**Background**

A brand that sells hobby electronics online wants a small folding quadcopter with a tilting camera. Its buyers are beginners who film in gardens and halls. The product travels by parcel, lives in a bag and is often flown into furniture. Broken propellers and batteries forced in the wrong way are the returns the brand most wants to avoid.

**Goals**

- Send live video, and hold its place indoors with hands off the sticks. It carries nothing but its own camera.
- Ratings: 3.7 V nominal, 26 W in hover, 0.18 h of hover on a charge.
- At nominal voltage, lift at least 1.5 times its own weight.
- Turn the camera under power from level to straight down at 60 degrees per second, also while standing on a table.
- Notice obstacles ahead, behind and on both sides.
- Show a three-lens face and two headlights. Only one forward picture is needed.
- Open and fold by hand, without tools or loose parts, and stay open in flight.
- Let the owner change the battery without tools and never the wrong way up, and change a propeller with one small screwdriver.

**Constraints**

- Volume: 200,000 a year.
- Take-off mass: under 250 g, to stay in the lightest class for hobby aircraft.
- Folded size: within 150 x 145 x 70 mm, everything included.
- A clumsy landing may put twice the craft's weight on one corner.
- Use: dry, 0 to 40 °C.
- Charging: from a 5 V, 0.5 A USB supply, within five hours.
- Packed in its box, it must survive a drop of 1 m.

---

**What 26 W has to lift**

26 W at 3.7 V is 7.0 A. A 1,800 mAh pouch cell would last 0.26 h at that current; using 70% of it gives the 0.18 h asked for. My allowance for the whole craft is 175 g, but the pieces add up to nearer 190 g, so I size the loads at 190 g.

The simplest craft has fixed arms. Inside a 145 mm width, two rotors side by side can't exceed about 72 mm. I choose 114 mm rotors, which need 4 mN m each at 9,000 rpm: 4 x 0.004 x 942 = 15 W at the shafts. Induced power rises as the diameter falls, so 72 mm rotors would need about 24 W. That leaves almost nothing for motor losses, radio and video. The arms must fold.

**Two storeys of arms**

Arms on one level would have to lie side by side when folded, which adds about 20 mm a side and makes the craft some 170 mm wide. I put the front arms 27.3 mm above the rear ones instead. The rear arms fold forward by 95 degrees, and the front arms fold back by 110 degrees over them, with more than 5 mm between the rear blades and the front arms. The front arms carry legs to the floor, and the legs cross the rear arms' path. So the rear arms fold first and the front arms open first.

With the blades laid back along the arms, the craft measures 135 x 130 x 63 mm. Open, and seen from above, the front discs pass more than 4 mm outside the headlight barrels.

**One hinge for four corners**

All four arms are the same ABS moulding. Its ring turns on a 6.8 mm moulded post, and grooves in the rim serve both hands and both end positions. A steel ball and spring at each corner would also hold the arm, but that means eight more small parts. I mould a tongue into the shell instead, pressed 0.15 mm into its groove so that there is no slack.

The catch is 0.4 mm deep, and I estimate that an arm lets go at about 0.04 N m. The rotor's reaction is at most 0.008 N m, so the arm should stay open in flight, and a knock toward its folded place lets it give way.

A wave washer, squeezed by 1.1 mm at 16 N/mm, presses each ring on its sill with 18 N. At the sill's 4.8 mm radius that resists about 85 N mm. Full thrust, 0.80 N at 80 mm from the sill's far edge, tips the ring with 64 N mm, so the arm doesn't rock at 12,000 rpm.

Twice the weight on one front leg is 3.7 N. At the arm's thinnest place, where the wires leave between two walls of 1.8 x 7.5 mm, this gives 3.7 x 72 / 34 = 8 MPa. The ring tips too, and its hollow post takes 3.7 x 81 / 28 = 11 MPa. ABS yields near 42 MPa.

**Rotors without gears**

Small brushed motors with gears would run from the same cell, but they add teeth in every arm and brushes that wear. A 1503 outrunner of 4,800 rpm/V drives each rotor directly. It gives 2.0 mN m per ampere, so hover takes about 2 A.

At 12,000 rpm the back-EMF is 2.5 V. Winding, leads and bridge take 0.75 V and the pack 0.45 V, which uses up the 3.7 V. Each rotor should then lift 82 g: 4 x 82 / 190 = 1.7 times the weight. A fresh 4.2 V cell would add about a fifth to thrust, torque and current, so the flight controller must cap the speed at 12,000 rpm. That cap isn't in the program yet.

The blades are PA6, tough enough to bend on a sofa. Each swings on its own post, folds away when it hits something, and comes off with one M2 screw.

**A camera that clears the table**

The tilt axis lies 17.5 mm over the floor. The pod's lowest corner swings on a radius of √(14² + 8.8²) = 16.5 mm, which leaves 1 mm.

A servo on the axis would add its 16 mm length to one side, where the cheek is only 6.3 mm thick. It lies in the cradle's cross beam instead and drives the pod through gears of 16, 26 and 24 teeth. The 1.5:1 ratio turns 20 mN m into 27 at 90% efficiency, and the pod's 90 degrees use 135 of the servo's 180.

A torsion spring of 2.25 N mm per radian, wound up by 50 degrees at level, pulls with 2 to 5.5 N mm and keeps the teeth on one flank. Wheel and pinion are acetal and the idler nylon, so that unlike plastics rub.

One camera sits behind a flat window. The other two lenses are dark domes.

**Holding still and looking round**

A second camera in the belly watches the floor for drift, and a barometer under open-cell foam gives height. For obstacles, four infrared emitters look ahead, behind and sideways. One receiver under a conical lens serves all four, where separate receivers would need four windows. This head plugs into the roof, so it can be replaced alone.

**Shells and tools**

At 200,000 a year every plastic piece is injection moulded. ABS suits the shells, because it takes thread-forming screws, glue and ultrasonic welds. Walls are 1.1 to 1.2 mm, with about 1 degree of draft.

The body parts at the height of the headlights, so each shell forms half of every barrel. The front rings are trapped between upper and lower shell, and the rear ones between lower shell and belly cover. Only the lower shell needs a slide, for the battery's tunnel.

**A battery that enters one way**

The pack slides in from the tail. A rib on its nose needs a keyway in the tunnel's roof, so an upside-down pack can't reach the contacts. At the mouth it overlaps by only 18.9 - 18.5 = 0.4 mm, so the rib must grow to stop a hard push. A moulded latch holds it, with a key for a fingertip. Blade contacts rated at 20 A carry the 16 A of full throttle. The cell lies between two walls in a welded case, with a USB charger ahead of it.

**Wires through moving arms**

Three leads from each motor run inside the arm. At the front they wrap a quarter turn round the post, which gives the slack for folding. At the rear they arch freely in a larger housing and pass through the belly, up ahead of the pack. The camera's lead leaves through a hollow trunnion.

**Putting it together**

Motors, leads and covers go on the arms first. The rear arms and the video board go into the belly cover, and that onto the lower shell. Main board, front arms, headlights, button and roof follow from above. The camera unit is plugged in through the chest and screwed under the chin. Head, pack and blades come last. Screws from below open the body; the head and the pack are welded.

**Check against the brief**

- Hover of 0.18 h at 26 W: the cell gives it, but hovering on 26 W isn't shown. 9,000 rpm lifts only 4 x 46 = 184 g, and the losses must be summed, then tested in flight. Any excess over 26 W needs a lighter craft or more efficient blades, as a larger cell would only add weight.
- Lift of 1.5 times the weight: 1.7 by calculation at 3.7 V, to be tested. It falls as the cell empties, and when a hot board makes the controller cut the throttle.
- Mass under 250 g: met, about 190 g.
- Folded size: met, 135 x 130 x 63 mm within 150 x 145 x 70 mm.
- Camera tilt: the 90 degrees are met on paper, with 1 mm to spare on a flat table and none on carpet. An error of 0.1 mm across a front hinge's 10 mm sill moves the leg's tip by 0.8 mm, so this gap must be measured on the first mouldings, and the legs lengthened if it closes. The speed is to be tested. There is no slip clutch, so forcing the pod by hand loads the servo's gears. A slipping gear must be worked out.
- Folding by hand and propeller change: met, at about 0.04 / 0.075 = 0.5 N and one screw a blade. Battery change: open until rib and latch change. Staying open in flight: to be tested, as the detent's hold is an estimate.
- Three-lens face and headlights: met. Two lenses are dummies, and the sales page must say so.
- Live video, holding position and noticing obstacles: to be tested.
- Landing on one corner: low stress by calculation, to be tested.
- Charging: 1.8 Ah / 0.5 A = 3.6 h, about four with the final taper. Met, with the pack out of the craft, because its socket is hidden in the tunnel.
- 0 to 40 °C: to be tested. I estimate the main board near 76 °C in hover, so full throttle is for bursts. A beginner won't keep to that, and the cell lies just under the board, so the flight controller watches its own temperature and cuts the throttle back toward hover when the board gets too hot. Tests must set that temperature, and the cut costs lift on hot days. It can't go below hover, so tests at 40 °C must also show that the cell stays under 60 °C there, the usual limit for a pouch cell.
- Drop in the box: to be tested, once a box is designed.

The detent tongues are among the weakest mouldings. A catch 0.65 mm deep would put about 38 MPa on their roots on each fold, close to yield, and a tongue that cracks could let an arm fold in the air. With the 0.4 mm catch I estimate 38 x 0.4 / 0.65 = 23 MPa, and the arm still holds to about 0.04 N m, over four times the rotor's reaction. Their thick feet may also leave sink marks outside. The first mouldings must be cycled and looked at. The battery latch is worse: its 1.8 mm leaf, lifted 1 mm at 14.4 mm from the root, strains by 1.5 x 1.8 x 1 / 14.4² = 1.3%, about 30 MPa. It must be longer or thinner. Pulling the pack is the only hard disconnect.

design.py (build123d, millimetres) builds the pieces and their assembly, and ends with product, the parts list, where each made piece names the folder of its shop programs. Its other words: bodies: what moves as one, the first standing still; joins: how the copies of a body hold; joints: a tree, each at 0 in the pose drawn; after: joints that move first; holds_by: the pair that keeps a setting, or hand, or load; stops: copies that meet at the end of a range; couples: gears, screws, belts and cables; followers: pushed along until they touch; springs: their two ends; cables: drawn only; order: each copy with the way it comes from, and how far; show: about six seconds of the product at work; comes_out: pulls right out; limbs: a latch, tab or flap that bends as part of its piece; yearly: how many are made in a year; spec: the ratings, loads, sizes and flows of such a product; drives: what moves each axis; tools: tool points with their payload; balances: it walks, flies, swims or balances. Part 1 of 3:

FILE: design.py
"""A folding brushless quadcopter with a tilting camera pod. Left and right are as seen from the front."""
import functools
import math

from build123d import *


# ---- Mouldings and screws
WALL = 1.2                      # shells
THIN = 1.1                      # arms, cradle, head and pack
DRAFT = 1
PIN_DRAFT = 0.6                 # bosses, ribs and the slide
SHELL_SCREW = dict(pilot=1.35, boss=3.8, hole=1.9, sink=3.5, tube=5.8, deep=5.6)    # 1.7 mm thread-forming screw
SMALL_SCREW = dict(pilot=1.1, boss=3.1, hole=1.6, sink=2.9, tube=4.8, deep=3.9)     # 1.4 mm thread-forming screw
DIRECTOR = (0.3, 0.4)           # height and base of the ridge that melts in an ultrasonic weld

# ---- Rotor pattern and arms
ARM_LENGTH = 75
FRONT_MOTOR = (92, -65, 29.5)   # z: the arm's underside
REAR_MOTOR = (95, 65, 2.2)
FRONT_SWEEP, REAR_SWEEP = -28, 15
FRONT_FOLD, REAR_FOLD = 110, -95
ARM_HALF, ARM_BEVEL, COVER = 4.3, 0.9, 1.2
NECK_HALF, NECK_CHANNEL, NECK_FLOOR, COVER_PLAY = 4.7, 2.8, 1.8, 0.1
NECK_LOW, NECK_TOP, RING_TOP = 4.2, 11.7, 10.7
COVER_START, NECK_END, KNEE = 9.1, 15.5, 26.5
# along, underside, top, half width
ARM_ROWS = [(2.5, NECK_LOW, 10.5, NECK_HALF), (4.4, NECK_LOW, 10.6, NECK_HALF), (6.2, NECK_LOW, NECK_TOP, NECK_HALF), (10.6, NECK_LOW, NECK_TOP, NECK_HALF),
            (13.8, NECK_LOW, 14.1, 4.5), (NECK_END, NECK_LOW, 14, 4.4), (KNEE, 0, 12.7, ARM_HALF), (69, 0, 7.2, ARM_HALF)]
COVER_SCREWS = [(11.5, NECK_LOW), (29.5, 0), (60.5, 0)]
COVER_SINK, COVER_BOSS, WIRE_EXIT = 1.5, 2.5, 5.6
PAD_D, PAD_TOP, PAD_DECK = 19, 7.8, (5.2, 6.4)
LOBE_D, LOBE_OUT, LOBE_TOP = 20, 3.1, 3.9       # the lobe takes a propeller guard
LEG_AT, LEG_TOP, LEG_TIP = 6.1, (6.4, 4.6), (3.5, 3)
FOOT_AT, FOOT_D, FOOT_HIGH = -2, 3, REAR_MOTOR[2]
TAIL_LAMP_AT, TAIL_LAMP = 48.5, (6, 4)

# ---- Arm hinges
RING_D, POST_D, POST_PLAY, SLEEVE_D, SLEEVE_LAP = 12, 6.8, 0.15, 8.7, 1.2
WASHER, WASHER_SEAT, WASHER_FITTED = (7.1, 8.6), 9.7, 2.2       # 1.1 under its free height, it presses the ring on its sill with 18 N, at 1,250 MPa in the strip
DETENT_AT = 70                  # from the open arm to the tongue
GROOVES = (DETENT_AT, -DETENT_AT, DETENT_AT - REAR_FOLD, REAR_FOLD - DETENT_AT, DETENT_AT + FRONT_FOLD)     # open and rear arm folded, on both hands; front arm folded
TONGUE_WIDE, TONGUE_THICK, TONGUE_LAP = (4.2, 6.6), (1.25, 1.4), 2       # over the ring and at the root
FRONT_TONGUE, REAR_TONGUE, TONGUE_FILLET = 9, 9.5, 0.8      # from the ring's top to the level foot that the tongue is rounded into
CATCH_DEEP, CATCH_CREST, CATCH_FLANK = 0.4, 0.6, 45        # greased, an open arm lets go at about 0.04 N m
CATCH_PRELOAD = 0.15            # the groove's flanks hold the tongue so far off its rest

# ---- Motor and blades
BELL_D, BELL_LOW, BELL_TOP = 18.4, 10, 17
MOTOR_PCD, MOTOR_HOLES, MOTOR_SPIGOT = 12, (0, 120, 240), 15    # 1503 motor mount: 3 x M1.6 on a 12 mm circle
MOTOR_SEAT, MOTOR_WELL = 4, 3.5     # the two screws beside the foot also clamp the cover
SHAFT_D, BEARING = 2, (5, 2)
BLADE_PIVOT, BLADE_POST, BLADE_POST_HIGH = 6, 3, 2.9
BLADE_BOSS, BLADE_BOSS_HIGH, BLADE_PLAY = 6, 4.5, 0.15
# along, leading edge, trailing edge, height, pitch angle, thickness
BLADE_ROWS = [(1.5, 2, -2, 1.7, 0, 1.8), (5, 2.7, -2.9, 2, 13, 1.6), (10, 4.2, -5.6, 2.5, 20, 1.25), (17, 5.8, -9, 2.1, 22, 1.1), (25, 5.8, -8.6, 2.1, 18, 1),
              (34, 4.6, -7, 2.6, 14, 0.9), (42, 2.2, -5.6, 3.1, 11, 0.8), (48, -1, -4.6, 3.5, 10, 0.75), (51, -3.1, -4.1, 3.7, 9.5, 0.7)]
BLADE_STOPS = (-104, 143)       # from straight out: the trailing edge meets the bell, the leading edge the other blade
BLADE_LAND, BLADE_CAMBER = 0.6, 0.04

# ---- Body
SEAM, FLOOR, BELLY = 43.5, 14.3, 2.5
NOSE, BROW, CHEST, HIP, TAIL = -65, -60, -17, 34, 61    # stations along the body
LAMP_X, BARREL_D, LAMP_D = 22, 17, 5
BARREL_STEPS = [(7.5, 0.6), (5.2, 1.3), (3.7, 1.9)]     # radius, depth
# station, outer edge, height above the seam, depth below it, fullness above and below
BARREL_ROWS = [(NOSE - 0.5, 30.5, 8.5, 8.5, 2, 2), (-58, 30.5, 8.5, 8.5, 2, 2), (-48, 30.8, 8.5, 9.4, 2.05, 2.2), (-38, 31.6, 8.4, 11.2, 2.3, 2.7), (-30, 32, 7.9, 12, 2.5, 3),
               (-24.5, 30, 7.3, 11.7, 2.5, 3), (-19.5, 25.2, 6.8, 10.6, 2.5, 2.8), (-14, 22.6, 6.4, 9, 2.5, 2.5),
               (-4, 22, 5.8, 8.4, 2.4, 2.3), (8, 21.7, 5, 7.8, 2.3, 2.2), (19, 20.5, 4, 6.2, 2.2, 2.1), (29, 17.9, 3, 4, 2.2, 2.1)]
BARREL_IN = LAMP_X - BARREL_D / 2
# station, then x and height above the seam of each pole of the half section, from the middle out
ROOF_ROWS = [(BROW, 5, 2.8, 9.5, 2.8, 12, 2.8, 13.6, 3.3, 16.2, 6.2, 17.9, 6, 18.2, 2.5, 18.3),
             (-51, 4.6, 4.6, 8.5, 4.6, 11.5, 4.5, 13.4, 4.6, 16.2, 6.4, 17.9, 6, 18.2, 2.5, 18.3),
             (-41, 4.3, 6.3, 8, 6.3, 11, 6, 13, 5.6, 16, 6.2, 17.9, 5.6, 18.25, 2.5, 18.35),
             (-28, 4.3, 6.7, 8, 6.7, 11, 6.5, 13, 5.9, 16, 5.7, 18, 5, 18.3, 2.3, 18.4),
             (-12, 4.3, 7.3, 8.6, 7.3, 11, 7, 12.4, 5.9, 16, 5.3, 18.2, 4.3, 18.45, 2, 18.55),
             (8, 4, 8.8, 7.8, 8.8, 10, 8.3, 11.5, 6.2, 15.6, 5.2, 18.4, 4, 18.65, 1.9, 18.75),
             (34, 3.6, 8, 6.8, 8, 9, 7.6, 10.6, 5.7, 15.4, 4.7, 18.65, 3.6, 18.9, 1.8, 19),
             (52, 3.6, 6.3, 6.6, 6.3, 8.8, 6, 10.4, 4.8, 15.4, 4.1, 18.8, 3.2, 19.05, 1.6, 19.15),
             (TAIL - 0.4, 3.6, 4.6, 6.6, 4.6, 8.8, 4.4, 10.4, 3.8, 15.4, 3.4, 18.8, 2.8, 19.05, 1.4, 19.15)]
CHIN_ROWS = [(BROW, 4, 3.5, 8, 3.5, 10.5, 3.5, 12.2, 4, 16.2, 7.2, 17.7, 6.5, 17.9, 2.8, 18),
             (-52, 4, 5.8, 8, 5.8, 10.5, 5.8, 12.4, 6.1, 16.2, 7.6, 17.7, 6.6, 17.9, 2.8, 18),
             (-44, 4, 9.2, 8, 9.2, 10.8, 9.2, 13, 9.2, 16.2, 9.2, 17.6, 7.8, 17.85, 3.4, 18),
             (-36, 4, 12.6, 8, 12.6, 11.2, 12.6, 14, 12.6, 16.5, 12.4, 17.5, 10.5, 17.8, 4.5, 18),
             (-30, 4, 13.5, 8, 13.5, 11.5, 13.5, 14.5, 13.5, 16.8, 13.3, 17.5, 11.5, 17.8, 5, 18),
             (CHEST + 0.8, 4, 13.5, 8, 13.5, 11.5, 13.5, 14.5, 13.5, 16.8, 13.3, 17.5, 11.5, 17.8, 5, 18)]
NOSE_SCREW, NOSE_SEAT = (25, -48), 41
# The inside
CHEST_HALF, WAIST_HALF, HIP_HALF, HIP_SLANT = 18, 18.5, 19.55, 6
TUNNEL_FRONT, TUNNEL_HALF, TUNNEL_LOW, TUNNEL_TOP = CHEST + WALL, 16.7, 16.3, 33.2
DECK = 35.3
TAIL_SCREW, TAIL_SEAT = (10, 56), 35.8
BELLY_SCREW, BELLY_SEAT = (12.5, -6), 7.3
LUG_R = 10.5                    # the rear hinge's housing covers the arm's wire exit at every angle
LUG_TOP, LUG_LOW, LUG_WALL = 24.6, 3.1, 18.8
LUG_TIE = (15, 9.5)             # inner face and top of the low wall that bridges the belly's side where that housing opens it
LEAD_RAMP = (2, -9.2, -4.3)     # bevel under the tunnel where the rear leads go down to the belly; its ends, from the hinge
RISER = (9, -12.8, 8.4, 5.6)    # x, y, width and length of the wire holes ahead of the pack
BAY_HALF, BAY_END, GUTTER_X = 16.6, -9.5, 16        # the deck's opening over them, and the leads' way between main board and wall
BLADE_NOTCH = (-3.2, 6.6, -6.6)                     # sides and end of the notch in the deck that lets the battery plug's blades down
PLUG_WINDOW = (9, 8.2)          # half width and sill of the opening in the chest before the video board's sockets
KEY_X, KEY_WIDE, KEY_LONG, KEY_TOP = 4, 1.4, 10, 35.2       # the rib on the pack's nose; upside down it doesn't enter the tunnel
VENT_X, VENT_WIDE, VENT_RUNS = (8.3, 10.8, 13.3), 1.3, [(-1, 13), (19, 34), (36, 46)]
BELLY_PANELS = [(-14, 10, 12.6), (22, 40, 11)]
BUTTON_AT, BUTTON_D, BUTTON_STOP, BUTTON_LASH, BUTTON_TRAVEL = 10, 9.4, 49.8, 0.4, 0.25
BUTTON_TOP, BUTTON_SOCKET = 51.8, 3     # its top lies 0.5 under the roof's; its stem stands over the switch's plunger
SWITCH, PLUNGER_D, PLUNGER_TOP = (4.5, 4.5, 3), 2.5, 7
ROOF_VENTS = (36, 39, 42, 45)

# ---- Boards
MAIN_BOARD = (30, 65, 1)
MAIN_AT = (0, 8.5, 38.8)
MAIN_HOLES = [(x, y) for x in (-12.5, 12.5) for y in (-2, 38)]
VIDEO_BOARD, VIDEO_AT, VIDEO_HOLES = (19, 40, 0.8), (0, 6, 7.6), [(-7.2, 16), (7.2, 16)]
LAMP_BOARD, LAMP_BOARD_AT = (10, 9, 1), -56.4
HEAD_BOARD = (16, 16.5, 0.8)
PACK_BOARD, PACK_BOARD_AT = (30, 14, 0.8), -5
BOARD_HOLE, BOARD_CORNER, LEAD_PITCH = 1.7, 1, 2.54
PHASE_X, FRONT_PHASES, REAR_PHASES = 13.4, (-15, -11, -7), (23, 27, 31)     # wire holes of the main board, in the body's frame
TAIL_LAMP_PADS, AERIAL_PAD = [(13.4, 3), (13.4, 5)], (-13.4, 17)
PLUG_AT, PLUG_FOOT, BAROMETER_AT, BAROMETER_SEAT = -13.3, (6, 2.4), (0, 26), 44.4
MAIN_SOCKETS, SOCKET_HIGH = (-10, -0.5, 10), 1.5       # across the front edge: headlight, link, headlight; the obstacle head's is at the back
CAMERA_SOCKET, SERVO_SOCKET, LINK_SOCKET, FLOW_SOCKET = 3.4, -5.9, 3.9, -5      # across the video board's front edge, and across its back
WIFI_AT, WIFI_MODULE, LAMP_PADS, LAMP_HOLE = (0, 1.5), (15, 15, 2.4), (1.3, 3.3), 0.9
CELL_PADS, THERMISTOR_PAD = (6.5, -3.5), (4.5, 4.6)      # x and height over the pack's seam
DOWN_CAMERA_AT = 35
CAMERA_BASE, CAMERA_HIGH, CAMERA_LENS = 8, 5.5, 6.5

# ---- Camera unit; sizes are measured from the tilt axis
TILT_AT = (0, -54, 17.5)
POD_FACE, FRAME_DEEP, POD_CEILING, POD_BACK = 8.8, 1.2, 4.3, 12.5     # the chin swings on 16.5, and so stays 1 over the floor
FACE = [(10.5, -14, 2), (11.2, -3.2, 3), (13.7, 6.2, 1.4), (10.8, 9.4, 1.4)]
RIDGE = [(10.7, -14.15, 2), (11.5, -3.2, 3), (14.3, 8.8, 1.6), (10.3, 13.9, 1.6)]
RIDGE_AT = 3.6
GIRTH = [(10.9, -14.35, 2), (11.7, -3.2, 3), (14.5, 8.9, 1.6), (10.4, 14.1, 1.6)]
HAUNCH = [(10.6, -12.6, 2), (11.3, -3.2, 3), (13.6, 7.6, 1.6), (10, 12.4, 1.6)]
RUMP = [(9, -7, 2), (9.5, -2.2, 3), (10.8, 3.6, 1.6), (8.4, 6.6, 1.6)]
LENS_D, LENSES = 7, [(0, -6.5), (-7, 4.6), (7, 4.6)]
LENS_FLOOR = 5.4
UPPER_WINDOW = [(1, 1.1, 0.3), (10.5, -1.9, 0.3), (12.6, 6, 0.4), (10.35, 8.4, 0.4), (1, 8.4, 0.3)]
UPPER_FUNNEL = [(3.2, 2, 0.3), (9.4, 0.2, 0.3), (11.2, 5.8, 0.4), (9.6, 8.3, 0.4), (3.2, 8.3, 0.3)]
LOWER_WINDOW = [(-9.55, -13, 1), (9.55, -13, 1), (10.1, -3.95, 0.3), (0, -0.9, 0.3), (-10.1, -3.95, 0.3)]
LOWER_FUNNEL = [(-7.4, -11.2, 1), (7.4, -11.2, 1), (7.8, -4.8, 0.3), (0, -2.4, 0.3), (-7.8, -4.8, 0.3)]
FRAME_PEGS, POD_SCREW, POD_BOSS, HUB_ROOM = [(0, 0), (0, 6.5)], (7.3, -4.8), 2, 11.7
HUB_D, HUB_END, HUB_GROOVE, COLLAR_D = 15, 19.3, 17, 7.4
TRUNNION_D, TRUNNION_BORE, TRUNNION_FLATS, TRUNNION_END = 5, 3, 3.6, 23.5
# A torsion spring pulls the pod toward level with 2 to 5.5 N mm, and so keeps teeth and bearings on one flank
SPRING_WIRE, SPRING_R, SPRING_PITCH, SPRING_WRAP, SPRING_FREE = 0.35, 3, 0.4, 1255, 50
SPRING_AT, SPRING_LEG, SPRING_HOOK, SPRING_REST = -21.6, 14, (0.4, 95, 0.8), 5      # the hook's radius, angle and length
DRUM_D, CHEEK_IN, CHEEK_OUT = 18.5, 20.2, 26.5
CAP_D, CAP_HIGH, CAP_SPIGOT = 15, 3.2, 7
BEAM_FRONT, BEAM_BACK, BEAM_HALF, BEAM_OUT = 17.6, 36.5, 7.3, 25.6
CRADLE_SCREWS, CRADLE_WELL = [(23.35, -6.6), (22.6, 33.4)], 2
CRADLE_POST, CRADLE_SEAT, CRADLE_LAP = (17.2, 15.3), 28.6, 0.8
CRADLE_SPIGOT, SPIGOT_PLAY = (2.6, 0.8), 0.4            # the front spigots locate the halves; the play takes up unequal shrinkage
LEAD_SLOT = (-8, 4.6, 6)        # its sides and its depth in the floor
STOP_X, STOP_RIB, STOP_LUG = 3, 14.8, (4.85, 4)         # the ribs' front; the reach of the wheel's lug, and its angle past level
MODULE, WHEEL_TEETH, IDLER_TEETH, PINION_TEETH, BACKLASH = 0.5, 24, 26, 16, 0.1
GEAR_AT, GEAR_WIDE, IDLER_AXLE, GEAR_PRESS = 21.5, 2.4, 2, 0.07
IDLER_Y = MODULE * (WHEEL_TEETH + IDLER_TEETH) / 2
PINION_Y = IDLER_Y + MODULE * (IDLER_TEETH + PINION_TEETH) / 2
SERVO, SERVO_FACE, SERVO_SPLINE = (16, 16.2, 8.2), 19.2, (3.9, 3.45, 20)     # 2 g servo in a case without lugs, with the 3.9 mm spline of 20 teeth

# ---- Obstacle head; its origin lies on the seam of its halves
HEAD_AT, HEAD_WIDE, HEAD_HIGH, HEAD_FRONT, HEAD_BACK = (0, -31, 55.6), 21.4, 10.2, 16, 11.5
EMITTER_D, EMITTER_SLEEVE, EMITTER_HIGH, EMITTER_SIDE, EMITTER_FRONT, EMITTER_BACK = 3, 3.4, 5.2, 8.15, 10.1, 6.9
SHROUD, HEAD_RIB_X = (8, 0.8, 4.7), 4.9                     # the shroud is squeezed by a tenth between board and roof
HEAD_SEAT_X, EMITTER_HOLE = 7.2, 3.8                        # the shroud presses the board on two ribs, and the emitters stand free in their holes
HEAD_PLUG, HEAD_SOCKET = (6, 2.6, 9), (8.4, 5, 6)
RECEIVER_HOLE, RECEIVER_LENS = 3.4, (4.8, 1.8)

# ---- Battery pack
PACK_FRONT, PACK_SEAM, PACK_PLAY = -11, 24.6, 0.25
# the cap that forms the tail: height, half width, half width of its end, length
CAP_ROWS = {1: [(PACK_SEAM, 19.2, 13.5, 9), (36, 19, 13, 8), (SEAM, 18.7, 12, 5.8), (47.2, 14.5, 9, 3)], -1: [(PACK_SEAM, 19.2, 13.5, 9), (19, 19.1, 13.2, 8.4), (15, 18.8, 12.5, 6.2)]}
PACK_ROOM = (15.3, 17.5, 31.8)  # half width, floor, ceiling
PACK_LUGS = (-8, 63.8)          # they stand ahead of the cell and behind it, in the cap, so that only flat walls meet the pouch
CELL, CELL_AT, CELL_PLAY = (29.6, 58, 11.2), 31.3, 0.3
LATCH_HALF, LATCH_ROOT, LATCH_END, BARB, BARB_HIGH = 6, 43, 65, (54.6, 57.4), 1
LATCH_LASH, LATCH_BEND, LATCH_KEY, LATCH_STOP = 0.3, 5.5, 3.6, 19.4     # at its stop the latch stays 0.3 under the cell
PACK_VENTS, PACK_VENT_LONG = [(x, y) for x in (-10.3, -2, 10.3) for y in (-8, -1.5)], 6.5      # on both sides of the board
CONTACT_Z, CONTACT_PITCH = 24.6, 4.5
CELL_PAD, BAROMETER_PAD = (24, 36, 2, 2), (6, 6, 4, 1)
USB = (7.6, 2.6, 5.6)           # micro-USB B socket


# ================================================================ Shapes that many pieces share
def tan(degrees):
    return math.tan(math.radians(degrees))


def polar(radius, degrees):
    return radius * math.cos(math.radians(degrees)), radius * math.sin(math.radians(degrees))


def facing(at, degrees):
    """The floor's plane with its origin at a place, and its x turned that way."""
    return Plane((*at, 0), x_dir=(*polar(1, degrees), 0), z_dir=(0, 0, 1))


def pin(at, z0, z1, d, draft=0.0, plane=Plane.XY):
    """A round boss or core pin, d across at z0; it narrows toward z1 by the draft."""
    base = Plane(plane.from_local_coords((*at[:2], z0)), x_dir=plane.x_dir, z_dir=plane.z_dir * math.copysign(1, z1 - z0))
    high = abs(z1 - z0)
    return Solid.make_cone(d / 2, d / 2 - high * tan(draft), high, base) if draft else Solid.make_cylinder(d / 2, high, base)


def oblong(x0, x1, y0, y1, r=0.0):
    return [(x0, y0, r), (x1, y0, r), (x1, y1, r), (x0, y1, r)]


def centred(x, y, wide, long, r=0.0):
    return oblong(x - wide / 2, x + wide / 2, y - long / 2, y + long / 2, r)


def both(half):
    """A whole outline from the corners of its right half, listed upward."""
    return [*half, *((-x, *rest) for x, *rest in reversed(half))]


def flipped(corners, side):
    return corners if side > 0 else [(-x, *rest) for x, *rest in reversed(corners)]


def outline(corners, z=0.0, inset=0.0, plane=Plane.XY):
    """A closed wire through anticlockwise corners (x, y, radius), moved inward by inset."""
    place = lambda p: plane.from_local_coords((p.X, p.Y, z))
    spots, turns = [Vector(*c[:2]) for c in corners], []
    for k, corner in enumerate(corners):
        a, b = (spots[k] - spots[k - 1]).normalized(), (spots[(k + 1) % len(spots)] - spots[k]).normalized()
        bend, inward = math.atan2(a.cross(b).Z, a.dot(b)), Vector(-a.Y - b.Y, a.X + b.X).normalized()
        tip, hand = spots[k] + inward * (inset / math.cos(bend / 2)), math.copysign(1, bend)
        r = max(corner[2] - hand * inset, 0.15) if len(corner) > 2 and corner[2] else 0
        back = r * abs(math.tan(bend / 2))
        turns.append((tip - a * back, tip + inward * (hand * r * (1 / math.cos(bend / 2) - 1)), tip + b * back, r))
    edges = []
    for (start, middle, end, r), following in zip(turns, turns[1:] + turns[:1]):
        if r:
            edges.append(Edge.make_three_point_arc(place(start), place(middle), place(end)))
        if (following[0] - end).length > 1e-6:
            edges.append(Edge.make_line(place(end), place(following[0])))
    return Wire(edges)


def stack(*levels, plane=Plane.XY):
    """A ruled solid through outlines, each given as (corners, height, inset)."""
    return Solid.make_loft([outline(*level, plane=plane) for level in levels], ruled=True)


def prism(corners, z0, z1, draft=0.0, inset=0.0, plane=Plane.XY):
    """An outline at z0, drawn out to z1; it narrows by the draft."""
    if not draft:
        return Solid.extrude(Face(outline(corners, z0, inset, plane)), plane.z_dir * (z1 - z0))
    return stack((corners, z0, inset), (corners, z1, inset + abs(z1 - z0) * tan(draft)), plane=plane)


def block(x0, x1, y0, y1, z0, z1):
    return prism(oblong(min(x0, x1), max(x0, x1), y0, y1), z0, z1)


def turned(profile, plane=Plane.XY):
    """A solid of revolution through (radius, height) points, about the plane's normal."""
    wire = Wire.make_polygon([plane.from_local_coords((r, 0, z)) for r, z in profile])
    return Solid.revolve(Face(wire), 360, Axis(plane.origin, plane.z_dir))


def director(rim, at, way, plane=Plane.XY):
    """The ridge along the middle of a thin wall's rim that melts into the other half in an ultrasonic weld."""
    high, base = DIRECTOR
    flank = lambda side, past: stack((rim, at - way * (0.05 + past), (THIN + side * base) / 2), (rim, at + way * (high + past), THIN / 2 + side * 0.02), plane=plane)
    return flank(-1, 0) - flank(1, 0.01)


def eased(rows, count):
    """Rows at even steps, on curves that pass through the given ones and never overshoot."""
    steps = [math.hypot(b[0] - a[0], b[1] - a[1]) for a, b in zip(rows, rows[1:])]
    rates = [[(v - u) / h for u, v in zip(a, b)] for a, b, h in zip(rows, rows[1:], steps)]
    slopes = [rates[0], *([2 * p * q / (p + q) if p * q > 0 else 0 for p, q in zip(a, b)] for a, b in zip(rates, rates[1:])), rates[-1]]
    out = []
    for i in range(count):
        s, k = i * sum(steps) / (count - 1), 0
        while k < len(steps) - 1 and s > steps[k]:
            s, k = s - steps[k], k + 1
        t, h = s / steps[k], steps[k]
        out.append([(1 + 2 * t) * (1 - t) ** 2 * a + t * (1 - t) ** 2 * h * p + t * t * (3 - 2 * t) * b + t * t * (t - 1) * h * q
                    for a, b, p, q in zip(rows[k], rows[k + 1], slopes[k], slopes[k + 1])])
    return out


def arch(poles, y, up, rake=0.0):
    """A section across the body: a spline on poles (x, height from the seam), closed by a line; rake leans its plane."""
    points = [(x, y + rake * h, SEAM + up * h) for x, h in poles]
    spans = len(points) - 3
    return Wire([Edge.make_bspline(points, [0, 0, 0, *range(spans + 1), spans, spans, spans], 3), Edge.make_line(points[-1], points[0])])


@functools.cache
def barrel(up, side, wall=0.0, skirt=1.0):
    """A headlight barrel that swells into the front hinge's housing, above (up = 1) or below the seam; with wall, the room in it."""
    rows = [(y, edge, *((high, full) if up > 0 else (deep, fuller))) for y, edge, high, deep, full, fuller in BARREL_ROWS]
    if wall:
        rows[0], rows[-1] = (NOSE + BARREL_STEPS[-1][1] + wall, *rows[0][1:]), (rows[-1][0] - wall, *rows[-1][1:])
    rows, sections = eased(rows, 26), []
    for k, (y, edge, high, full) in enumerate(rows):
        before, after = rows[max(k - 1, 0)], rows[min(k + 1, len(rows) - 1)]
        turn = math.atan2(before[1] - after[1], after[0] - before[0])
        x0, x1, high = BARREL_IN + wall - 4 * min(max(y + 30, 0) / 20, 1), edge - wall * math.cos(turn), high - wall
        lean, poles = tan(1.5) / math.cos(turn), []
        for angle in (7.5 + 15 * i for i in range(12)):
            u, v = (math.copysign(abs(c) ** (2 / full), c) * 1.0115 ** (2 / full) for c in polar(1, angle))
            poles.append(((x0 + x1) / 2 + u * ((x1 - x0) / 2 - lean * high * v * (abs(u) > 0.9)), v * high))
        poles = [(x1 + lean * skirt, -skirt), (x1, 0), *poles, (x0, 0), (x0 - lean * skirt, -skirt)]
        sections.append(arch([(side * x, h) for x, h in poles], y - wall * max(math.sin(turn), 0), up, tan(2) * (k == 0)))
    return Solid.make_loft(sections)


@functools.cache
def hull(up, wall=0.0, skirt=1.5):
    """The middle of the body: the roof with its spine (up = 1), or the chin over the camera; with wall, the room in it."""
    rows = list(ROOF_ROWS if up > 0 else CHIN_ROWS)
    rows[0], rows[-1] = (rows[0][0] + wall, *rows[0][1:]), (rows[-1][0] - wall, *rows[-1][1:])
    rows, sections = eased(rows, 18 if up > 0 else 10), []
    for k, (y, *sizes) in enumerate(rows):
        before, after = rows[max(k - 1, 0)], rows[min(k + 1, len(rows) - 1)]
        steep = math.hypot(1, (after[2] - before[2]) / (after[0] - before[0]))
        half = [(0, sizes[1]), *zip(sizes[0:-1:2], sizes[1::2]), (sizes[-1], 0), (sizes[-1] + skirt * tan(2), -skirt)]
        inner = [(0, sizes[1] - wall * steep)]
        for a, b, c in zip(half, half[1:], half[2:]):
            p, q = (Vector(b) - Vector(a)).normalized(), (Vector(c) - Vector(b)).normalized()
            way = Vector(p.Y + q.Y, -p.X - q.X) / (1 + max(p.dot(q), 0.5))
            inner.append((b[0] + wall * way.X, b[1] + wall * way.Y * steep))
        inner.append((half[-1][0] - wall, -skirt))
        rake = tan(4) * (k == 0) - tan(2) * (k == len(rows) - 1)
        sections.append(arch([*((-x, h) for x, h in inner[:0:-1]), *inner], y, up, rake))
    return Solid.make_loft(sections)


class Corner:
    """One of the four arms: where its hinge lies, how it folds, and how its rotor and blades stand."""

    def __init__(self, name, side, front, spin, rotor, blades):
        x, y, self.z = FRONT_MOTOR if front else REAR_MOTOR
        sweep, fold = (FRONT_SWEEP, FRONT_FOLD) if front else (REAR_SWEEP, REAR_FOLD)
        self.name, self.side, self.front, self.spin, self.rotor, self.blades = name, side, front, spin, rotor, blades
        self.heading, self.fold, self.motor = sweep if side > 0 else 180 - sweep, side * fold, (side * x, y)
        self.hand = math.copysign(1, self.fold)
        self.hinge = tuple(m - v for m, v in zip(self.motor, polar(ARM_LENGTH, self.heading)))
        self.place = Location((*self.hinge, self.z), (0, 0, self.heading))
        self.seat = self.place * Pos(ARM_LENGTH, 0, 0)
        self.bell = Location((*self.motor, self.z), (0, 0, rotor))
        self.pivots = [self.bell * Rot(0, 0, turn) * Pos(BLADE_PIVOT, 0, BELL_TOP) for turn in (0, 180)]
        self.swings = [(heading - rotor - turn + 180) % 360 - 180 for heading, turn in zip(blades, (0, 180))]
        self.opened, self.folded, self.detent = (facing(self.hinge, self.heading + turn) for turn in (0, self.fold, -self.hand * DETENT_AT))
        self.sill, self.collar = self.z + NECK_LOW - 0.02, self.z + WASHER_SEAT + WASHER_FITTED
        self.post_top, self.tongue_foot = self.collar + SLEEVE_LAP, self.z + RING_TOP + (FRONT_TONGUE if front else REAR_TONGUE)

    def on_arm(self, x, y, z):
        return tuple((self.place * Pos(x, y, z)).position)


CORNERS = [Corner("front left", -1, True, 1, 95, (0, 172)), Corner("front right", 1, True, -1, 340, (37, 55)),
           Corner("rear left", -1, False, -1, 285, (-6, 12)), Corner("rear right", 1, False, 1, 230, (-58, -22))]
FRONTS, REARS, SIDES = CORNERS[:2], CORNERS[2:], (-1, 1)


def arm_window(corner, top):
    """What an arm's neck sweeps out of its housing; the two edges are the stops."""
    half, reach = NECK_HALF - NECK_LOW * tan(DRAFT) + 0.03, 15
    first, last = sorted((corner.heading, corner.heading + corner.fold))
    ways = [polar(half, first - 90), [a + b for a, b in zip(polar(half, first - 90), polar(reach, first))], polar(reach * 1.5, (first + last) / 2),
            [a + b for a, b in zip(polar(half, last + 90), polar(reach, last))], polar(half, last + 90), polar(1, (first + last) / 2 + 180)]
    return [prism([(corner.hinge[0] + x, corner.hinge[1] + y) for x, y in ways], corner.sill, top, -PIN_DRAFT), pin(corner.hinge, corner.sill, top, RING_D + 0.4, -PIN_DRAFT)]


def hinge_post(corner):
    """The journal that an arm's ring turns on, with a lead-in."""
    top = POST_D / 2 - (corner.post_top - corner.sill) * tan(PIN_DRAFT)
    return turned([(0, corner.sill - 0.3), (POST_D / 2, corner.sill - 0.3), (top, corner.post_top - 0.3), (top - 0.3, corner.post_top), (0, corner.post_top)], Plane((*corner.hinge, 0)))


def behind_stop(corner, clear):
    return oblong(5.6, 12, *sorted((-corner.hand * (NECK_HALF + clear), -corner.hand * (NECK_HALF + 3))))


def hinge_buttress(corner, floor):
    """Backs the wall where the open arm stops on it."""
    return prism(behind_stop(corner, -1), corner.z + NECK_TOP, floor, -PIN_DRAFT, plane=corner.opened)


def catch(back, narrower=0.0):
    """The V of a detent, from its crest inside the ring's rim out to that radius."""
    crest, half = RING_D / 2 - CATCH_DEEP, CATCH_CREST / 2 - narrower
    flare = half + (back - crest) / tan(CATCH_FLANK)
    return [(crest, -half), (back, -flare), (back, flare), (crest, half)]


def hinge_keeper(corner, top):
    """What hangs over a ring: a sleeve that grips the post and seats the wave washer, ribbed to the screw's boss; and the detent's tongue, whose foot joins the sleeve."""
    sleeve = pin(corner.hinge, corner.collar, top, SLEEVE_D, -PIN_DRAFT) - pin(corner.hinge, corner.collar - 0.5, top + 1, POST_D + 0.02, PIN_DRAFT)
    ribs = [prism(oblong(1, POST_D / 2 + 0.4, -0.45, 0.45), corner.post_top, top, -PIN_DRAFT, plane=facing(corner.hinge, 90 + corner.side * turn)) for turn in (90, 210, 330)]
    crest, rim, root = RING_D / 2 - CATCH_DEEP, corner.z + RING_TOP, corner.tongue_foot
    tip, leaf = catch(crest + TONGUE_THICK[0]), [oblong(crest + (TONGUE_THICK[0] - thick) / 2, crest + (TONGUE_THICK[0] + thick) / 2, -wide / 2, wide / 2) for wide, thick in zip(TONGUE_WIDE, TONGUE_THICK)]
    tongue = stack((tip, rim - TONGUE_LAP, 0.03), (tip, rim + 0.3, 0), (leaf[0], rim + 2, -0.02), (leaf[1], root, -0.02), plane=corner.detent)
    section, foot = tongue.faces().sort_by(Axis.Z)[-1], oblong(SLEEVE_D / 2 + 0.4, crest + sum(TONGUE_THICK) / 2, -TONGUE_WIDE[1] / 2, TONGUE_WIDE[1] / 2)
    tongue += prism(foot, root, top, -PIN_DRAFT, -TONGUE_FILLET - 0.1, corner.detent)
    tongue = tongue.fillet(TONGUE_FILLET, [edge for edge in tongue.edges() if section.is_inside(edge.center())])
    return [sleeve.fuse(pin(corner.hinge, corner.post_top, top, SHELL_SCREW["boss"], -PIN_DRAFT), *ribs), tongue]


def pilot(at, face, size, floor=None, plane=Plane.XY):
    """The core hole for a thread-forming screw, upward from a boss's face; with a floor, it tapers on to the wall so that the skin doesn't sink."""
    if floor:
        return pin(at, face - 0.2, floor, size["pilot"] + 0.05, PIN_DRAFT, plane)
    return pin(at, face - 0.2, face + size["deep"], size["pilot"], 0, plane)


def sunk_screw(at, mouth, seat, end, size, plane=Plane.XY):
    """The well for a screw's head from its mouth to its seat, and the clearance hole on to the end."""
    return [pin(at, seat, mouth, size["sink"], -PIN_DRAFT, plane), pin(at, seat, end, size["hole"], 0, plane)]


def lamp_face(side):
    """The stepped rings of a headlight, and the hole for its lamp."""
    profile = [(0, 2), (11, 2), (11, -0.4), (BARREL_STEPS[0][0], 0)]
    for (radius, deep), (inner, _) in zip(BARREL_STEPS, [*BARREL_STEPS[1:], (LAMP_D / 2 + 0.05, 0)]):
        profile += [(radius, 0.15 - deep), (inner, -deep)]
    return turned([*profile, (LAMP_D / 2 + 0.05, -5), (0, -5)], Plane((side * LAMP_X, NOSE, SEAM), x_dir=(0, 0, 1), z_dir=(0, -1, 0)))


# ================================================================ Body
def make_upper_shell():
    plinth = HEAD_AT[2] - HEAD_HIGH / 2
    with BuildPart() as shell:
        add([hull(1), *(barrel(1, side) for side in SIDES)])
        add(prism(centred(0, HEAD_AT[1] + 1, 14, 15, 3), plinth, plinth - 1.2, -20))        # seat of the obstacle head
        add([hull(1, WALL, 2.5), *(barrel(1, side, WALL, 3) for side in SIDES)], mode=Mode.SUBTRACT)
        add([block(-40, 40, NOSE - 5, TAIL + 5, SEAM - 5, SEAM), *(lamp_face(side) for side in SIDES)], mode=Mode.SUBTRACT)
        for corner in FRONTS:       # hinge keepers and nose bosses
            inside, nose = barrel(1, corner.side, WALL / 2, 10), (corner.side * NOSE_SCREW[0], NOSE_SCREW[1])
            add([part & inside for part in (*hinge_keeper(corner, SEAM + 10), pin(nose, NOSE_SEAT + WALL, SEAM + 10, SHELL_SCREW["boss"], -PIN_DRAFT))])
            add([pilot(corner.hinge, corner.post_top, SHELL_SCREW, SEAM + 6.3), pilot(nose, NOSE_SEAT + WALL, SHELL_SCREW, SEAM + 6.4)], mode=Mode.SUBTRACT)
        tails = [(side * TAIL_SCREW[0], TAIL_SCREW[1]) for side in SIDES]       # tail bosses, button guide, socket pocket and the seat of the barometer's pad
        hanging = [*(pin(at, TAIL_SEAT + WALL, SEAM + 10, SHELL_SCREW["boss"], -PIN_DRAFT) for at in tails), pin((0, BUTTON_AT), BUTTON_STOP, SEAM + 12, BUTTON_D + 2.5, -DRAFT),
                   prism(centred(0, HEAD_AT[1], HEAD_SOCKET[0] + 2.1, HEAD_SOCKET[1] + 2.1, 1), plinth - 3, SEAM + 10, -DRAFT),
                   pin(BAROMETER_AT, BAROMETER_SEAT, SEAM + 12, BAROMETER_PAD[0] + 0.4, -PIN_DRAFT) - pin(BAROMETER_AT, SEAM, SEAM + 13, BAROMETER_PAD[0] - 1.6, PIN_DRAFT)]
        add([part & hull(1, WALL / 2, 10) for part in hanging])
        add([*(pilot(at, TAIL_SEAT + WALL, SHELL_SCREW, SEAM + 3.2) for at in tails), pin((0, BUTTON_AT), SEAM, SEAM + 12, BUTTON_D + 0.3),
             pin((0, BUTTON_AT), BUTTON_STOP - 0.1, BUTTON_STOP + 0.5, BUTTON_D + 1.1, 40),
             prism(centred(0, HEAD_AT[1], HEAD_SOCKET[0] + 0.1, HEAD_SOCKET[1] + 0.1), SEAM, SEAM + 12)], mode=Mode.SUBTRACT)
        with BuildSketch(Plane.XY.offset(SEAM + 2)):        # vents over the bridges
            with Locations(*((0, y) for y in ROOF_VENTS)):
                SlotOverall(11, VENT_WIDE)
        extrude(amount=10, mode=Mode.SUBTRACT)
    return shell.part


def stop_stay(corner, boss):
    """A rib from a front arm's open stop to the nose screw's boss."""
    start = Vector(corner.opened.from_local_coords((7, -corner.hand * NECK_HALF, 0)))
    run = Vector(boss) - start
    return prism(oblong(0, run.length, -0.7, 0.7), corner.z + NECK_TOP, 28, -PIN_DRAFT, plane=facing((start.X, start.Y), math.degrees(math.atan2(run.Y, run.X))))


def tunnel_size(y):
    """Half width, floor and roof of the pack's tunnel, which opens toward the tail by the slide's draft."""
    more = (y - TUNNEL_FRONT) * tan(PIN_DRAFT)
    return TUNNEL_HALF + more, TUNNEL_LOW - more, TUNNEL_TOP + more


def tunnel(end=TAIL + 12):
    """The pack's tunnel, with the channels for the tail screws' heads and for the pack's key."""
    level = lambda y: (oblong(-tunnel_size(y)[0], *tunnel_size(y), 1), -y, 0)
    channels = [prism(oblong(side * TAIL_SCREW[0] - 2.1, side * TAIL_SCREW[0] + 2.1, TUNNEL_TOP - 2, TAIL_SEAT - 0.03), 2.8 - TAIL_SCREW[1], -end, -PIN_DRAFT, plane=Plane.XZ) for side in SIDES]
    keyway = prism(oblong(KEY_X - KEY_WIDE / 2 - 0.35, KEY_X + KEY_WIDE / 2 + 0.35, TUNNEL_TOP - 2, KEY_TOP + 0.3), 0.5 - PACK_FRONT, -end, -PIN_DRAFT, plane=Plane.XZ)
    return stack(level(TUNNEL_FRONT), level(end), plane=Plane.XZ).fuse(*channels, keyway)


TUB = both([(CHEST_HALF, CHEST, 1.5), (WAIST_HALF, HIP + 1, 0)])


def hips(z, wider=0.0):
    """The tail of the body; it is widest at the belly's seam, and its front edge slants."""
    return oblong(-HIP_HALF - wider, HIP_HALF + wider, HIP - HIP_SLANT * (z - FLOOR) / (SEAM - FLOOR), TAIL + wider), z, (z - FLOOR) * tan(0.8)


def lug(side, inner=CHEST_HALF - 2):
    x, y = REARS[1].hinge
    return flipped([(inner, y - LUG_R, 0), (x + LUG_R, y - LUG_R, LUG_R), (x + LUG_R, y + LUG_R, LUG_R), (inner, y + LUG_R, 0)], side)


def lead_ramp(side, more=0.0):
    """The bevel over which a rear arm's leads go down to the belly, clear of the folded arm."""
    (bevel, front, back), y, x = LEAD_RAMP, REARS[1].hinge[1], LUG_WALL - more
    return prism(flipped([(x - bevel - 0.5, FLOOR - 0.5), (LUG_WALL + 0.5, FLOOR - 0.5), (LUG_WALL + 0.5, FLOOR + bevel + 0.5 + more)], side), more - y - front, -more - y - back, plane=Plane.XZ)


def lug_room(side, wall):
    corners = lug(side, LUG_WALL - WALL - (WALL - wall) * 0.2)
    return stack((corners, FLOOR - 1, wall), (corners, LUG_TOP - 2.5 - wall / 2, wall + 0.2), (corners, LUG_TOP - wall, wall + 0.9))


def deck_room(wall):
    """The room over the pack's tunnel, where the main board lies."""
    rim = (SEAM - FLOOR) * tan(DRAFT) - wall
    return prism(both([(CHEST_HALF + rim, CHEST - 2, 0), (WAIST_HALF + rim + 0.15, TAIL - 0.4 - wall, 0.8)]), SEAM + 1, DECK - WALL + wall, DRAFT)

def make_lower_shell():
    with BuildPart() as shell:
        add([hull(-1), *(barrel(-1, side) for side in SIDES)])
        add([prism(TUB, FLOOR, SEAM + 0.5, -DRAFT), stack(hips(FLOOR), hips(SEAM + 0.7))])
        add([stack((lug(side), FLOOR, 0), (lug(side), LUG_TOP - 2.5, 0.2), (lug(side), LUG_TOP, 1.5)) for side in SIDES])
        add([hull(-1, WALL, 2.5), *(barrel(-1, side, WALL, 3) for side in SIDES)], mode=Mode.SUBTRACT)
        add([deck_room(WALL), *(lug_room(side, WALL) for side in SIDES)], mode=Mode.SUBTRACT)
        add([block(-40, 40, NOSE - 5, TAIL + 5, SEAM, SEAM + 5), *(lamp_face(side) for side in SIDES)], mode=Mode.SUBTRACT)
        for corner in FRONTS:       # hinge seats, screw wells and the lamp boards' slots
            inside, nose, x = barrel(-1, corner.side, WALL / 2, 3), (corner.side * NOSE_SCREW[0], NOSE_SCREW[1]), corner.side * LAMP_X
            ribs = [prism(centred(x + way * 6.1, LAMP_BOARD_AT + LAMP_BOARD[2] / 2 + end * 1.17, 4, 1.1), SEAM - 0.5, 32, -0.5) for way in (-corner.side, corner.side) for end in SIDES]
            standing = [pin(nose, NOSE_SEAT + WALL + 0.8, 28, SHELL_SCREW["tube"], -PIN_DRAFT), pin(corner.hinge, corner.sill, 28, RING_D - 2, -DRAFT), *ribs, hinge_buttress(corner, 28),
                        prism(oblong(-2, 9, *sorted((0, -corner.hand * 10))), corner.sill, 28, -DRAFT, plane=corner.opened), stop_stay(corner, nose),
                        prism(oblong(8, 17, *sorted((corner.hand * (NECK_HALF - 1), corner.hand * (NECK_HALF + 1.2)))), SEAM, 28, -PIN_DRAFT, plane=corner.folded)]     # the last: stop of the folded arm
            add([part & inside for part in standing])
            add([rib & hull(-1, WALL / 2, 3) for rib in ribs[:2]])
            add(arm_window(corner, SEAM + 1), mode=Mode.SUBTRACT)
            add(hinge_post(corner))
            add([pin(nose, NOSE_SEAT + WALL, SEAM, SHELL_SCREW["boss"] + 0.15), *sunk_screw(nose, 28, NOSE_SEAT, SEAM, SHELL_SCREW),
                 *sunk_screw(corner.hinge, 28, corner.post_top - WALL, SEAM, SHELL_SCREW)], mode=Mode.SUBTRACT)
        # Bosses, ribs and wire ways inside
        posts = [(side * CRADLE_POST[0], TILT_AT[1] + CRADLE_POST[1]) for side in SIDES]
        bellies = [(side * BELLY_SCREW[0], BELLY_SCREW[1]) for side in SIDES]
        tails = [(side * TAIL_SCREW[0], TAIL_SCREW[1]) for side in SIDES]
        add([*(part for corner in REARS for part in hinge_keeper(corner, LUG_TOP - WALL / 2)),
             *(pin(at, CRADLE_SEAT + 4.5, end, SHELL_SCREW["tube"] - 0.3, DRAFT) for at in posts for end in (CRADLE_SEAT + CRADLE_LAP, CRADLE_SEAT + 6.6)),
             *(pin(at, CRADLE_SEAT, CRADLE_SEAT + 2, SHELL_SCREW["boss"] - 0.1, -DRAFT) for at in posts),
             *(pin(at, BELLY_SEAT + WALL, FLOOR + 0.5, SHELL_SCREW["boss"], -PIN_DRAFT) for at in bellies),
             *(pin(at, MAIN_AT[2], DECK - 0.5, SMALL_SCREW["boss"] + 0.3, -DRAFT) for at in MAIN_HOLES),
             *(prism(oblong(x - 3.3, x + 3.3, y - 4, TAIL - 1), TAIL_SEAT + WALL, DECK - 0.5, -DRAFT) for x, y in tails),
             prism(oblong(KEY_X - 2.3, KEY_X + 2.3, BLADE_NOTCH[2] - 0.3, 4), KEY_TOP + 1.6, DECK - 0.5, -DRAFT), prism(oblong(KEY_X - 2.9, KEY_X + 2.9, 45, TAIL - 1.1), KEY_TOP + 2.1, DECK - 0.5, -DRAFT),     # hoods over the keyway
             *(locating_rib(side, y) for side in SIDES for y in (33, 48))])
        add([tunnel(), *(pilot(at, CRADLE_SEAT, SHELL_SCREW) for at in posts), *(pilot(at, BELLY_SEAT + WALL, SHELL_SCREW) for at in bellies),
             *(pilot(corner.hinge, corner.post_top, SHELL_SCREW, LUG_TOP - 1.5) for corner in REARS), *(pin(at, DECK - 0.4, SEAM, SMALL_SCREW["pilot"]) for at in MAIN_HOLES),
             *(pin(at, TUNNEL_TOP, SEAM, SHELL_SCREW["hole"]) for at in tails), *(pin(at, FLOOR - 1, TUNNEL_LOW + 1, 4.2) for at in tails)], mode=Mode.SUBTRACT)
        add([prism(oblong(-BAY_HALF, BAY_HALF, TUNNEL_FRONT + 0.1, BAY_END, 0.5), TUNNEL_TOP - 1, DECK + 2.5, -PIN_DRAFT), prism(oblong(-8.5, 8.5, 3, 46, 1), TUNNEL_TOP - 1, DECK + 2.5, -PIN_DRAFT),
             prism(oblong(*BLADE_NOTCH[:2], BAY_END - 1, BLADE_NOTCH[2], 0.5), TUNNEL_TOP - 1, DECK + 2.5, -PIN_DRAFT), *(lead_ramp(side) for side in SIDES),
             prism(oblong(-LATCH_HALF - 0.4, LATCH_HALF + 0.4, BARB[0] - 0.6, BARB[1] + LATCH_LASH), FLOOR - 1, TUNNEL_LOW + 1),
             prism(centred(0, PLUG_AT, *PLUG_FOOT), FLOOR - 1, TUNNEL_LOW + 1, inset=-0.15),
             *(prism(centred(side * RISER[0], *RISER[1:], 1), FLOOR - 1, TUNNEL_LOW + 1) for side in SIDES)], mode=Mode.SUBTRACT)
    return shell.part


def locating_rib(side, y):
    """Stands on the deck and reaches into the upper shell."""
    face = CHEST_HALF + (WAIST_HALF - CHEST_HALF) * (y - CHEST) / (HIP - CHEST) + (SEAM - FLOOR) * tan(DRAFT) - WALL
    side_view = [(face - 1.5, DECK - 0.3), (face + 0.4, DECK - 0.3), (face + 0.4, SEAM - 0.1), (face - 0.2, SEAM - 0.1), (face - 0.45, SEAM + 1), (face - 1.3, SEAM + 1)]
    return prism(flipped(side_view, side), -y - 0.7, -y + 0.7, plane=Plane.XZ) & prism(centred(0, y, 60, 1.2), DECK - 0.4, SEAM + 2, PIN_DRAFT)


def belly_body(wall=0.0, past=0.0):
    """The belly's tub, tail and two hinge housings; with wall, the room in them."""
    low, bevel = BELLY + wall, 5.5 + wall / 2
    tub, tail = both([(CHEST_HALF, CHEST, 1.5), (WAIST_HALF, HIP + 8, 0)]), oblong(-HIP_HALF, HIP_HALF, HIP, TAIL, 1.5)
    keel, heel = both([(CHEST_HALF, CHEST - 1, 4), (WAIST_HALF, HIP + 8, 0)]), oblong(-HIP_HALF, HIP_HALF, HIP, TAIL - 6, 5)
    return [stack((tub, FLOOR + past, wall), (tub, bevel, wall + 0.3), (keel, low, 2.6 + wall / 2)),
            stack((tail, FLOOR + past, wall), (tail, bevel + 4.5, wall + 0.2), (heel, low, 3.2 + wall / 2)),
            *(stack((lug(side, 12), FLOOR + past, wall), (lug(side, 12), LUG_LOW + 1.2 + wall, wall + 0.2), (lug(side, 12), LUG_LOW + wall, wall + 1)) for side in SIDES)]


def belly_notch(more=0.0):
    """Lets the camera unit's plugs reach the video board when the belly is shut."""
    half, sill = PLUG_WINDOW
    return prism(oblong(-half, half, CHEST - 1, CHEST + 2.5), FLOOR + 1, sill - more, DRAFT, -more)


def make_belly_cover():
    fronts = [(side * BELLY_SCREW[0], BELLY_SCREW[1]) for side in SIDES]
    with BuildPart() as belly:
        add(belly_body())
        add(belly_body(WALL, 1), mode=Mode.SUBTRACT)
        for front, back, wide in BELLY_PANELS:      # raised frames round the type plate and the downward camera
            with BuildSketch(Plane.XY.offset(BELLY)):
                with Locations((0, (front + back) / 2)):
                    RectangleRounded(wide, back - front, 1.5)
                    RectangleRounded(wide - 2, back - front - 2, 0.6, mode=Mode.SUBTRACT)
            extrude(amount=-0.6)
        # Hinge posts, screw wells, board bosses and the camera's pocket
        for corner, housing in zip(REARS, belly_body(WALL / 2)[2:]):        # the open stop's buttress hooks behind the lower shell's wall
            heel, within = behind_stop(corner, 0.2), prism(lug(corner.side), LUG_LOW, FLOOR, inset=WALL - 0.2)
            add([hinge_buttress(corner, LUG_LOW + 0.9) & within, prism(heel, FLOOR, FLOOR - 1, -PIN_DRAFT, plane=corner.opened) & within,
                 prism(heel, FLOOR, FLOOR + 1.5, 4, plane=corner.opened) & prism(lug(corner.side), FLOOR, FLOOR + 2, 3, WALL + 0.1)])
            ribs = [prism(centred(0, 0, 2 * LUG_R, 1), corner.sill - 0.35, LUG_LOW + 0.9, plane=facing(corner.hinge, angle)) for angle in (0, 45, 90, 135)]     # they stiffen the floor under the post
            add([rib & prism(lug(corner.side, LUG_TIE[0] - 0.6), LUG_LOW, FLOOR, inset=WALL - 0.2) for rib in ribs])
            (x, top), front, back = LUG_TIE, corner.hinge[1] - LUG_R + 0.15, corner.hinge[1] + LUG_R - 0.15
            tie = [(x, front), (CHEST_HALF, front), (CHEST_HALF, front + THIN), (x + THIN, front + THIN), (x + THIN, back - THIN), (CHEST_HALF, back - THIN), (CHEST_HALF, back), (x, back)]
            add(prism(flipped(tie, corner.side), top, LUG_LOW, -PIN_DRAFT) & housing)
        add([*(pin(corner.hinge, corner.sill, LUG_LOW + 0.9, RING_D - 2.4, -DRAFT) for corner in REARS),
             *(pin(at, BELLY_SEAT + WALL, BELLY + 1, SHELL_SCREW["tube"] - 0.3, -PIN_DRAFT) for at in fronts),
             *(pin(at, VIDEO_AT[2], BELLY + 1, SMALL_SCREW["boss"], -DRAFT) for at in VIDEO_HOLES),
             prism(centred(0, VIDEO_AT[1] - 16.5, 14, 0.95), VIDEO_AT[2], BELLY + 1, -PIN_DRAFT), prism(centred(0, DOWN_CAMERA_AT, CAMERA_BASE + 2.4, CAMERA_BASE + 2.4, 1), 8, BELLY + 1, -DRAFT)])
        for corner in REARS:
            add(arm_window(corner, FLOOR + 2), mode=Mode.SUBTRACT)
            add(hinge_post(corner))
            add(sunk_screw(corner.hinge, 0, corner.post_top - WALL, corner.post_top + 1, SHELL_SCREW), mode=Mode.SUBTRACT)
        add([*(part for at in fronts for part in sunk_screw(at, 0, BELLY_SEAT, FLOOR, SHELL_SCREW)), *(pin(at, BELLY + WALL, FLOOR, SMALL_SCREW["pilot"]) for at in VIDEO_HOLES),
             prism(centred(0, DOWN_CAMERA_AT, CAMERA_BASE + 0.2, CAMERA_BASE + 0.2), BELLY + WALL, 9, -PIN_DRAFT), pin((0, DOWN_CAMERA_AT), 0, 5, 5),
             *(pin((side * TAIL_SCREW[0], TAIL_SCREW[1]), 0, FLOOR, 4.2) for side in SIDES), belly_notch()], mode=Mode.SUBTRACT)
        with BuildSketch(Plane.XY.offset(BELLY - 1)):       # vents
            for x, (front, back) in ((side * x, run) for side in SIDES for x in VENT_X for run in VENT_RUNS):
                with Locations((x, (front + back) / 2)):
                    SlotOverall(back - front, VENT_WIDE, rotation=90)
        extrude(amount=3, mode=Mode.SUBTRACT)
    return belly.part


SWITCH_TOP = MAIN_AT[2] + MAIN_BOARD[2] + PLUNGER_TOP
BUTTON_FLANGE = BUTTON_STOP - BUTTON_LASH - SWITCH_TOP      # the button rests on the switch, clear of its stop


def make_power_button():
    with BuildPart() as button:
        with BuildSketch(Plane.XZ):
            with BuildLine():
                r, stop, top, socket = BUTTON_D / 2, BUTTON_FLANGE, BUTTON_TOP - SWITCH_TOP, PLUNGER_D / 2 + 0.08
                Polyline((0, top - WALL), (0.65, top - WALL), (0.7, 0), (socket, 0), (socket + 0.03, 0.3 - BUTTON_SOCKET), (socket + 0.3, -BUTTON_SOCKET), (socket + 0.95, -BUTTON_SOCKET), (socket + 1.03, top - WALL),
                         (r - 1.15, top - WALL), (r - 1.05, stop - 1), (r + 1, stop - 1), (r + 1, stop), (r, stop), (r - 0.06, top - 0.4), (r - 0.5, top), (0, top), close=True)
            make_face()
        revolve(axis=Axis.Z)
    return button.part


# ================================================================ Arms
def arm_beam(wall=0.0):
    """The beam from ring to pad, bevelled along its top; with wall, the wire channel in it, which is narrower in the neck."""
    rows = [(COVER_START - 1, *ARM_ROWS[3][1:]), *ARM_ROWS[3:-1], (63, 0, 7.9, ARM_HALF), (66.5, 0, 6.3, ARM_HALF), (69, 0, 6.3, ARM_HALF)] if wall else ARM_ROWS
    levels = []
    for along, low, top, wide in rows:
        half = lambda z: (NECK_CHANNEL + THIN if wall and along <= NECK_END else wide) - wall - z * tan(DRAFT)
        low, top, bevel = -1 if wall else low, top - wall * 1.05, ARM_BEVEL - wall / 2
        levels.append((both([(half(low), low), (half(top - bevel), top - bevel), (half(top - bevel) - bevel, top)]), along, 0))
    return stack(*levels, plane=Plane.YZ)


PAD = (ARM_LENGTH, 0)
MOTOR_SCREWS = [facing((ARM_LENGTH + x, y), angle) for angle in MOTOR_HOLES for x, y in [polar(MOTOR_PCD / 2, angle)]]


def arm_room(wall):
    """The channel, the room under the motor, and the recess in the lobe."""
    return [arm_beam(wall), pin(PAD, 0, PAD_DECK[0], PAD_D - 2 * wall, DRAFT), pin((ARM_LENGTH + LOBE_OUT, 0), 0, COVER, LOBE_D - 2 * wall, DRAFT)]


def cover_layer(thick, start=COVER_START, wide=15):
    """All that lies under the arm's kinked underside, raised by thick."""
    lap = thick * 0.2
    return prism([(start, -40), (ARM_LENGTH + 30, -40), (ARM_LENGTH + 30, thick), (KNEE + lap, thick), (NECK_END + lap, NECK_LOW + thick), (start, NECK_LOW + thick)], -wide, wide, plane=Plane.XZ)


def make_arm():
    with BuildPart() as arm:
        add(arm_beam())
        add(pin(PAD, 0, PAD_TOP, PAD_D, DRAFT))
        fillet([edge for edge in arm.edges() if abs(edge.center().X - ARM_LENGTH + 8.4) < 0.5 and edge.bounding_box().size.Z > 5], 2.5)
        add(turned([(0, 0), (LOBE_D / 2, 0), (LOBE_D / 2 - 0.06, LOBE_TOP - 0.6), (LOBE_D / 2 - 0.6, LOBE_TOP), (0, LOBE_TOP)], facing((ARM_LENGTH + LOBE_OUT, 0), 0)))
        add(pin((0, 0), NECK_LOW, RING_TOP, RING_D + 0.1, PIN_DRAFT))
        add(arm_room(THIN), mode=Mode.SUBTRACT)
        # The motor's seat, the cover's bosses, the neck's floor and wire exit, and the ring's bore and grooves
        for along, low in COVER_SCREWS:
            add(pin((along, 0), low + COVER_BOSS, 15, SMALL_SCREW["boss"] - 0.2, -PIN_DRAFT) & arm_beam(THIN / 2))
            add(pilot((along, 0), low + COVER_BOSS, SMALL_SCREW), mode=Mode.SUBTRACT)
        add(pin((0, 0), MOTOR_SEAT, PAD_DECK[0] + 0.3, MOTOR_WELL + 0.1, -DRAFT, MOTOR_SCREWS[0]))
        with BuildSketch(Plane.XY.offset(PAD_DECK[1])):
            with Locations(PAD):
                Circle(MOTOR_SPIGOT / 2 + 0.08)
        extrude(amount=2, mode=Mode.SUBTRACT)
        with BuildSketch(Plane.XY.offset(MOTOR_SEAT - 0.5)):
            with Locations(PAD):
                Circle(2.4)
                with Locations(*(polar(MOTOR_PCD / 2, angle) for angle in MOTOR_HOLES)):
                    Circle(0.9)
        extrude(amount=3.5, mode=Mode.SUBTRACT)
        add(prism(centred(ARM_LENGTH - 5.3, 0, 3.6, 4.4, 1), PAD_DECK[0] - 0.5, PAD_DECK[1] + 0.3), mode=Mode.SUBTRACT)
        add(prism(oblong(WIRE_EXIT, COVER_START - COVER_PLAY, -NECK_CHANNEL - 0.5, NECK_CHANNEL + 0.5), NECK_LOW, NECK_LOW + NECK_FLOOR + 0.2, 3))
        way_out = lambda start: oblong(start, COVER_START, 0.05 - NECK_CHANNEL, NECK_CHANNEL - 0.05, 0.4)
        add(stack((way_out(WIRE_EXIT + 1), NECK_LOW + NECK_FLOOR, 0), (way_out(WIRE_EXIT), WASHER_SEAT - 0.7, -0.04), (way_out(WIRE_EXIT - 0.7), WASHER_SEAT + 0.1, -0.05),
                  (way_out(POST_D / 2 - 0.5), WASHER_SEAT + 0.2, -0.055), (way_out(POST_D / 2 - 0.5), NECK_TOP + 1, -0.09)), mode=Mode.SUBTRACT)
        bore, seat = (POST_D + POST_PLAY) / 2, SLEEVE_D / 2 + 0.2
        add(turned([(0, NECK_LOW), (bore + 0.3, NECK_LOW), (bore, NECK_LOW + 0.3), (bore - (WASHER_SEAT - NECK_LOW) * tan(PIN_DRAFT), WASHER_SEAT), (seat, WASHER_SEAT), (seat + 0.04, NECK_TOP), (0, NECK_TOP)]),
            mode=Mode.SUBTRACT)
        add([prism(catch(RING_D / 2 + 0.3, CATCH_PRELOAD / tan(CATCH_FLANK)), RING_TOP + 0.5, NECK_LOW - 0.5, PIN_DRAFT, plane=facing((0, 0), angle)) for angle in GROOVES], mode=Mode.SUBTRACT)
    return arm.part


def leg_core(grow=0.0):
    size = lambda long, wide: centred(ARM_LENGTH + LEG_AT, 0, long, wide, 0.5)
    return stack((size(3.6, 2), COVER + 0.01, -grow), (size(2.6, 1.4), -11 - grow, -grow))


def motor_well(screw, more=0.0):
    """The well for a motor screw's head, open to the cover's rim."""
    r = MOTOR_WELL / 2
    return prism(oblong(-r, 5, -r, r, r - 0.05), MOTOR_SEAT + more, -1, -PIN_DRAFT, -more, screw)
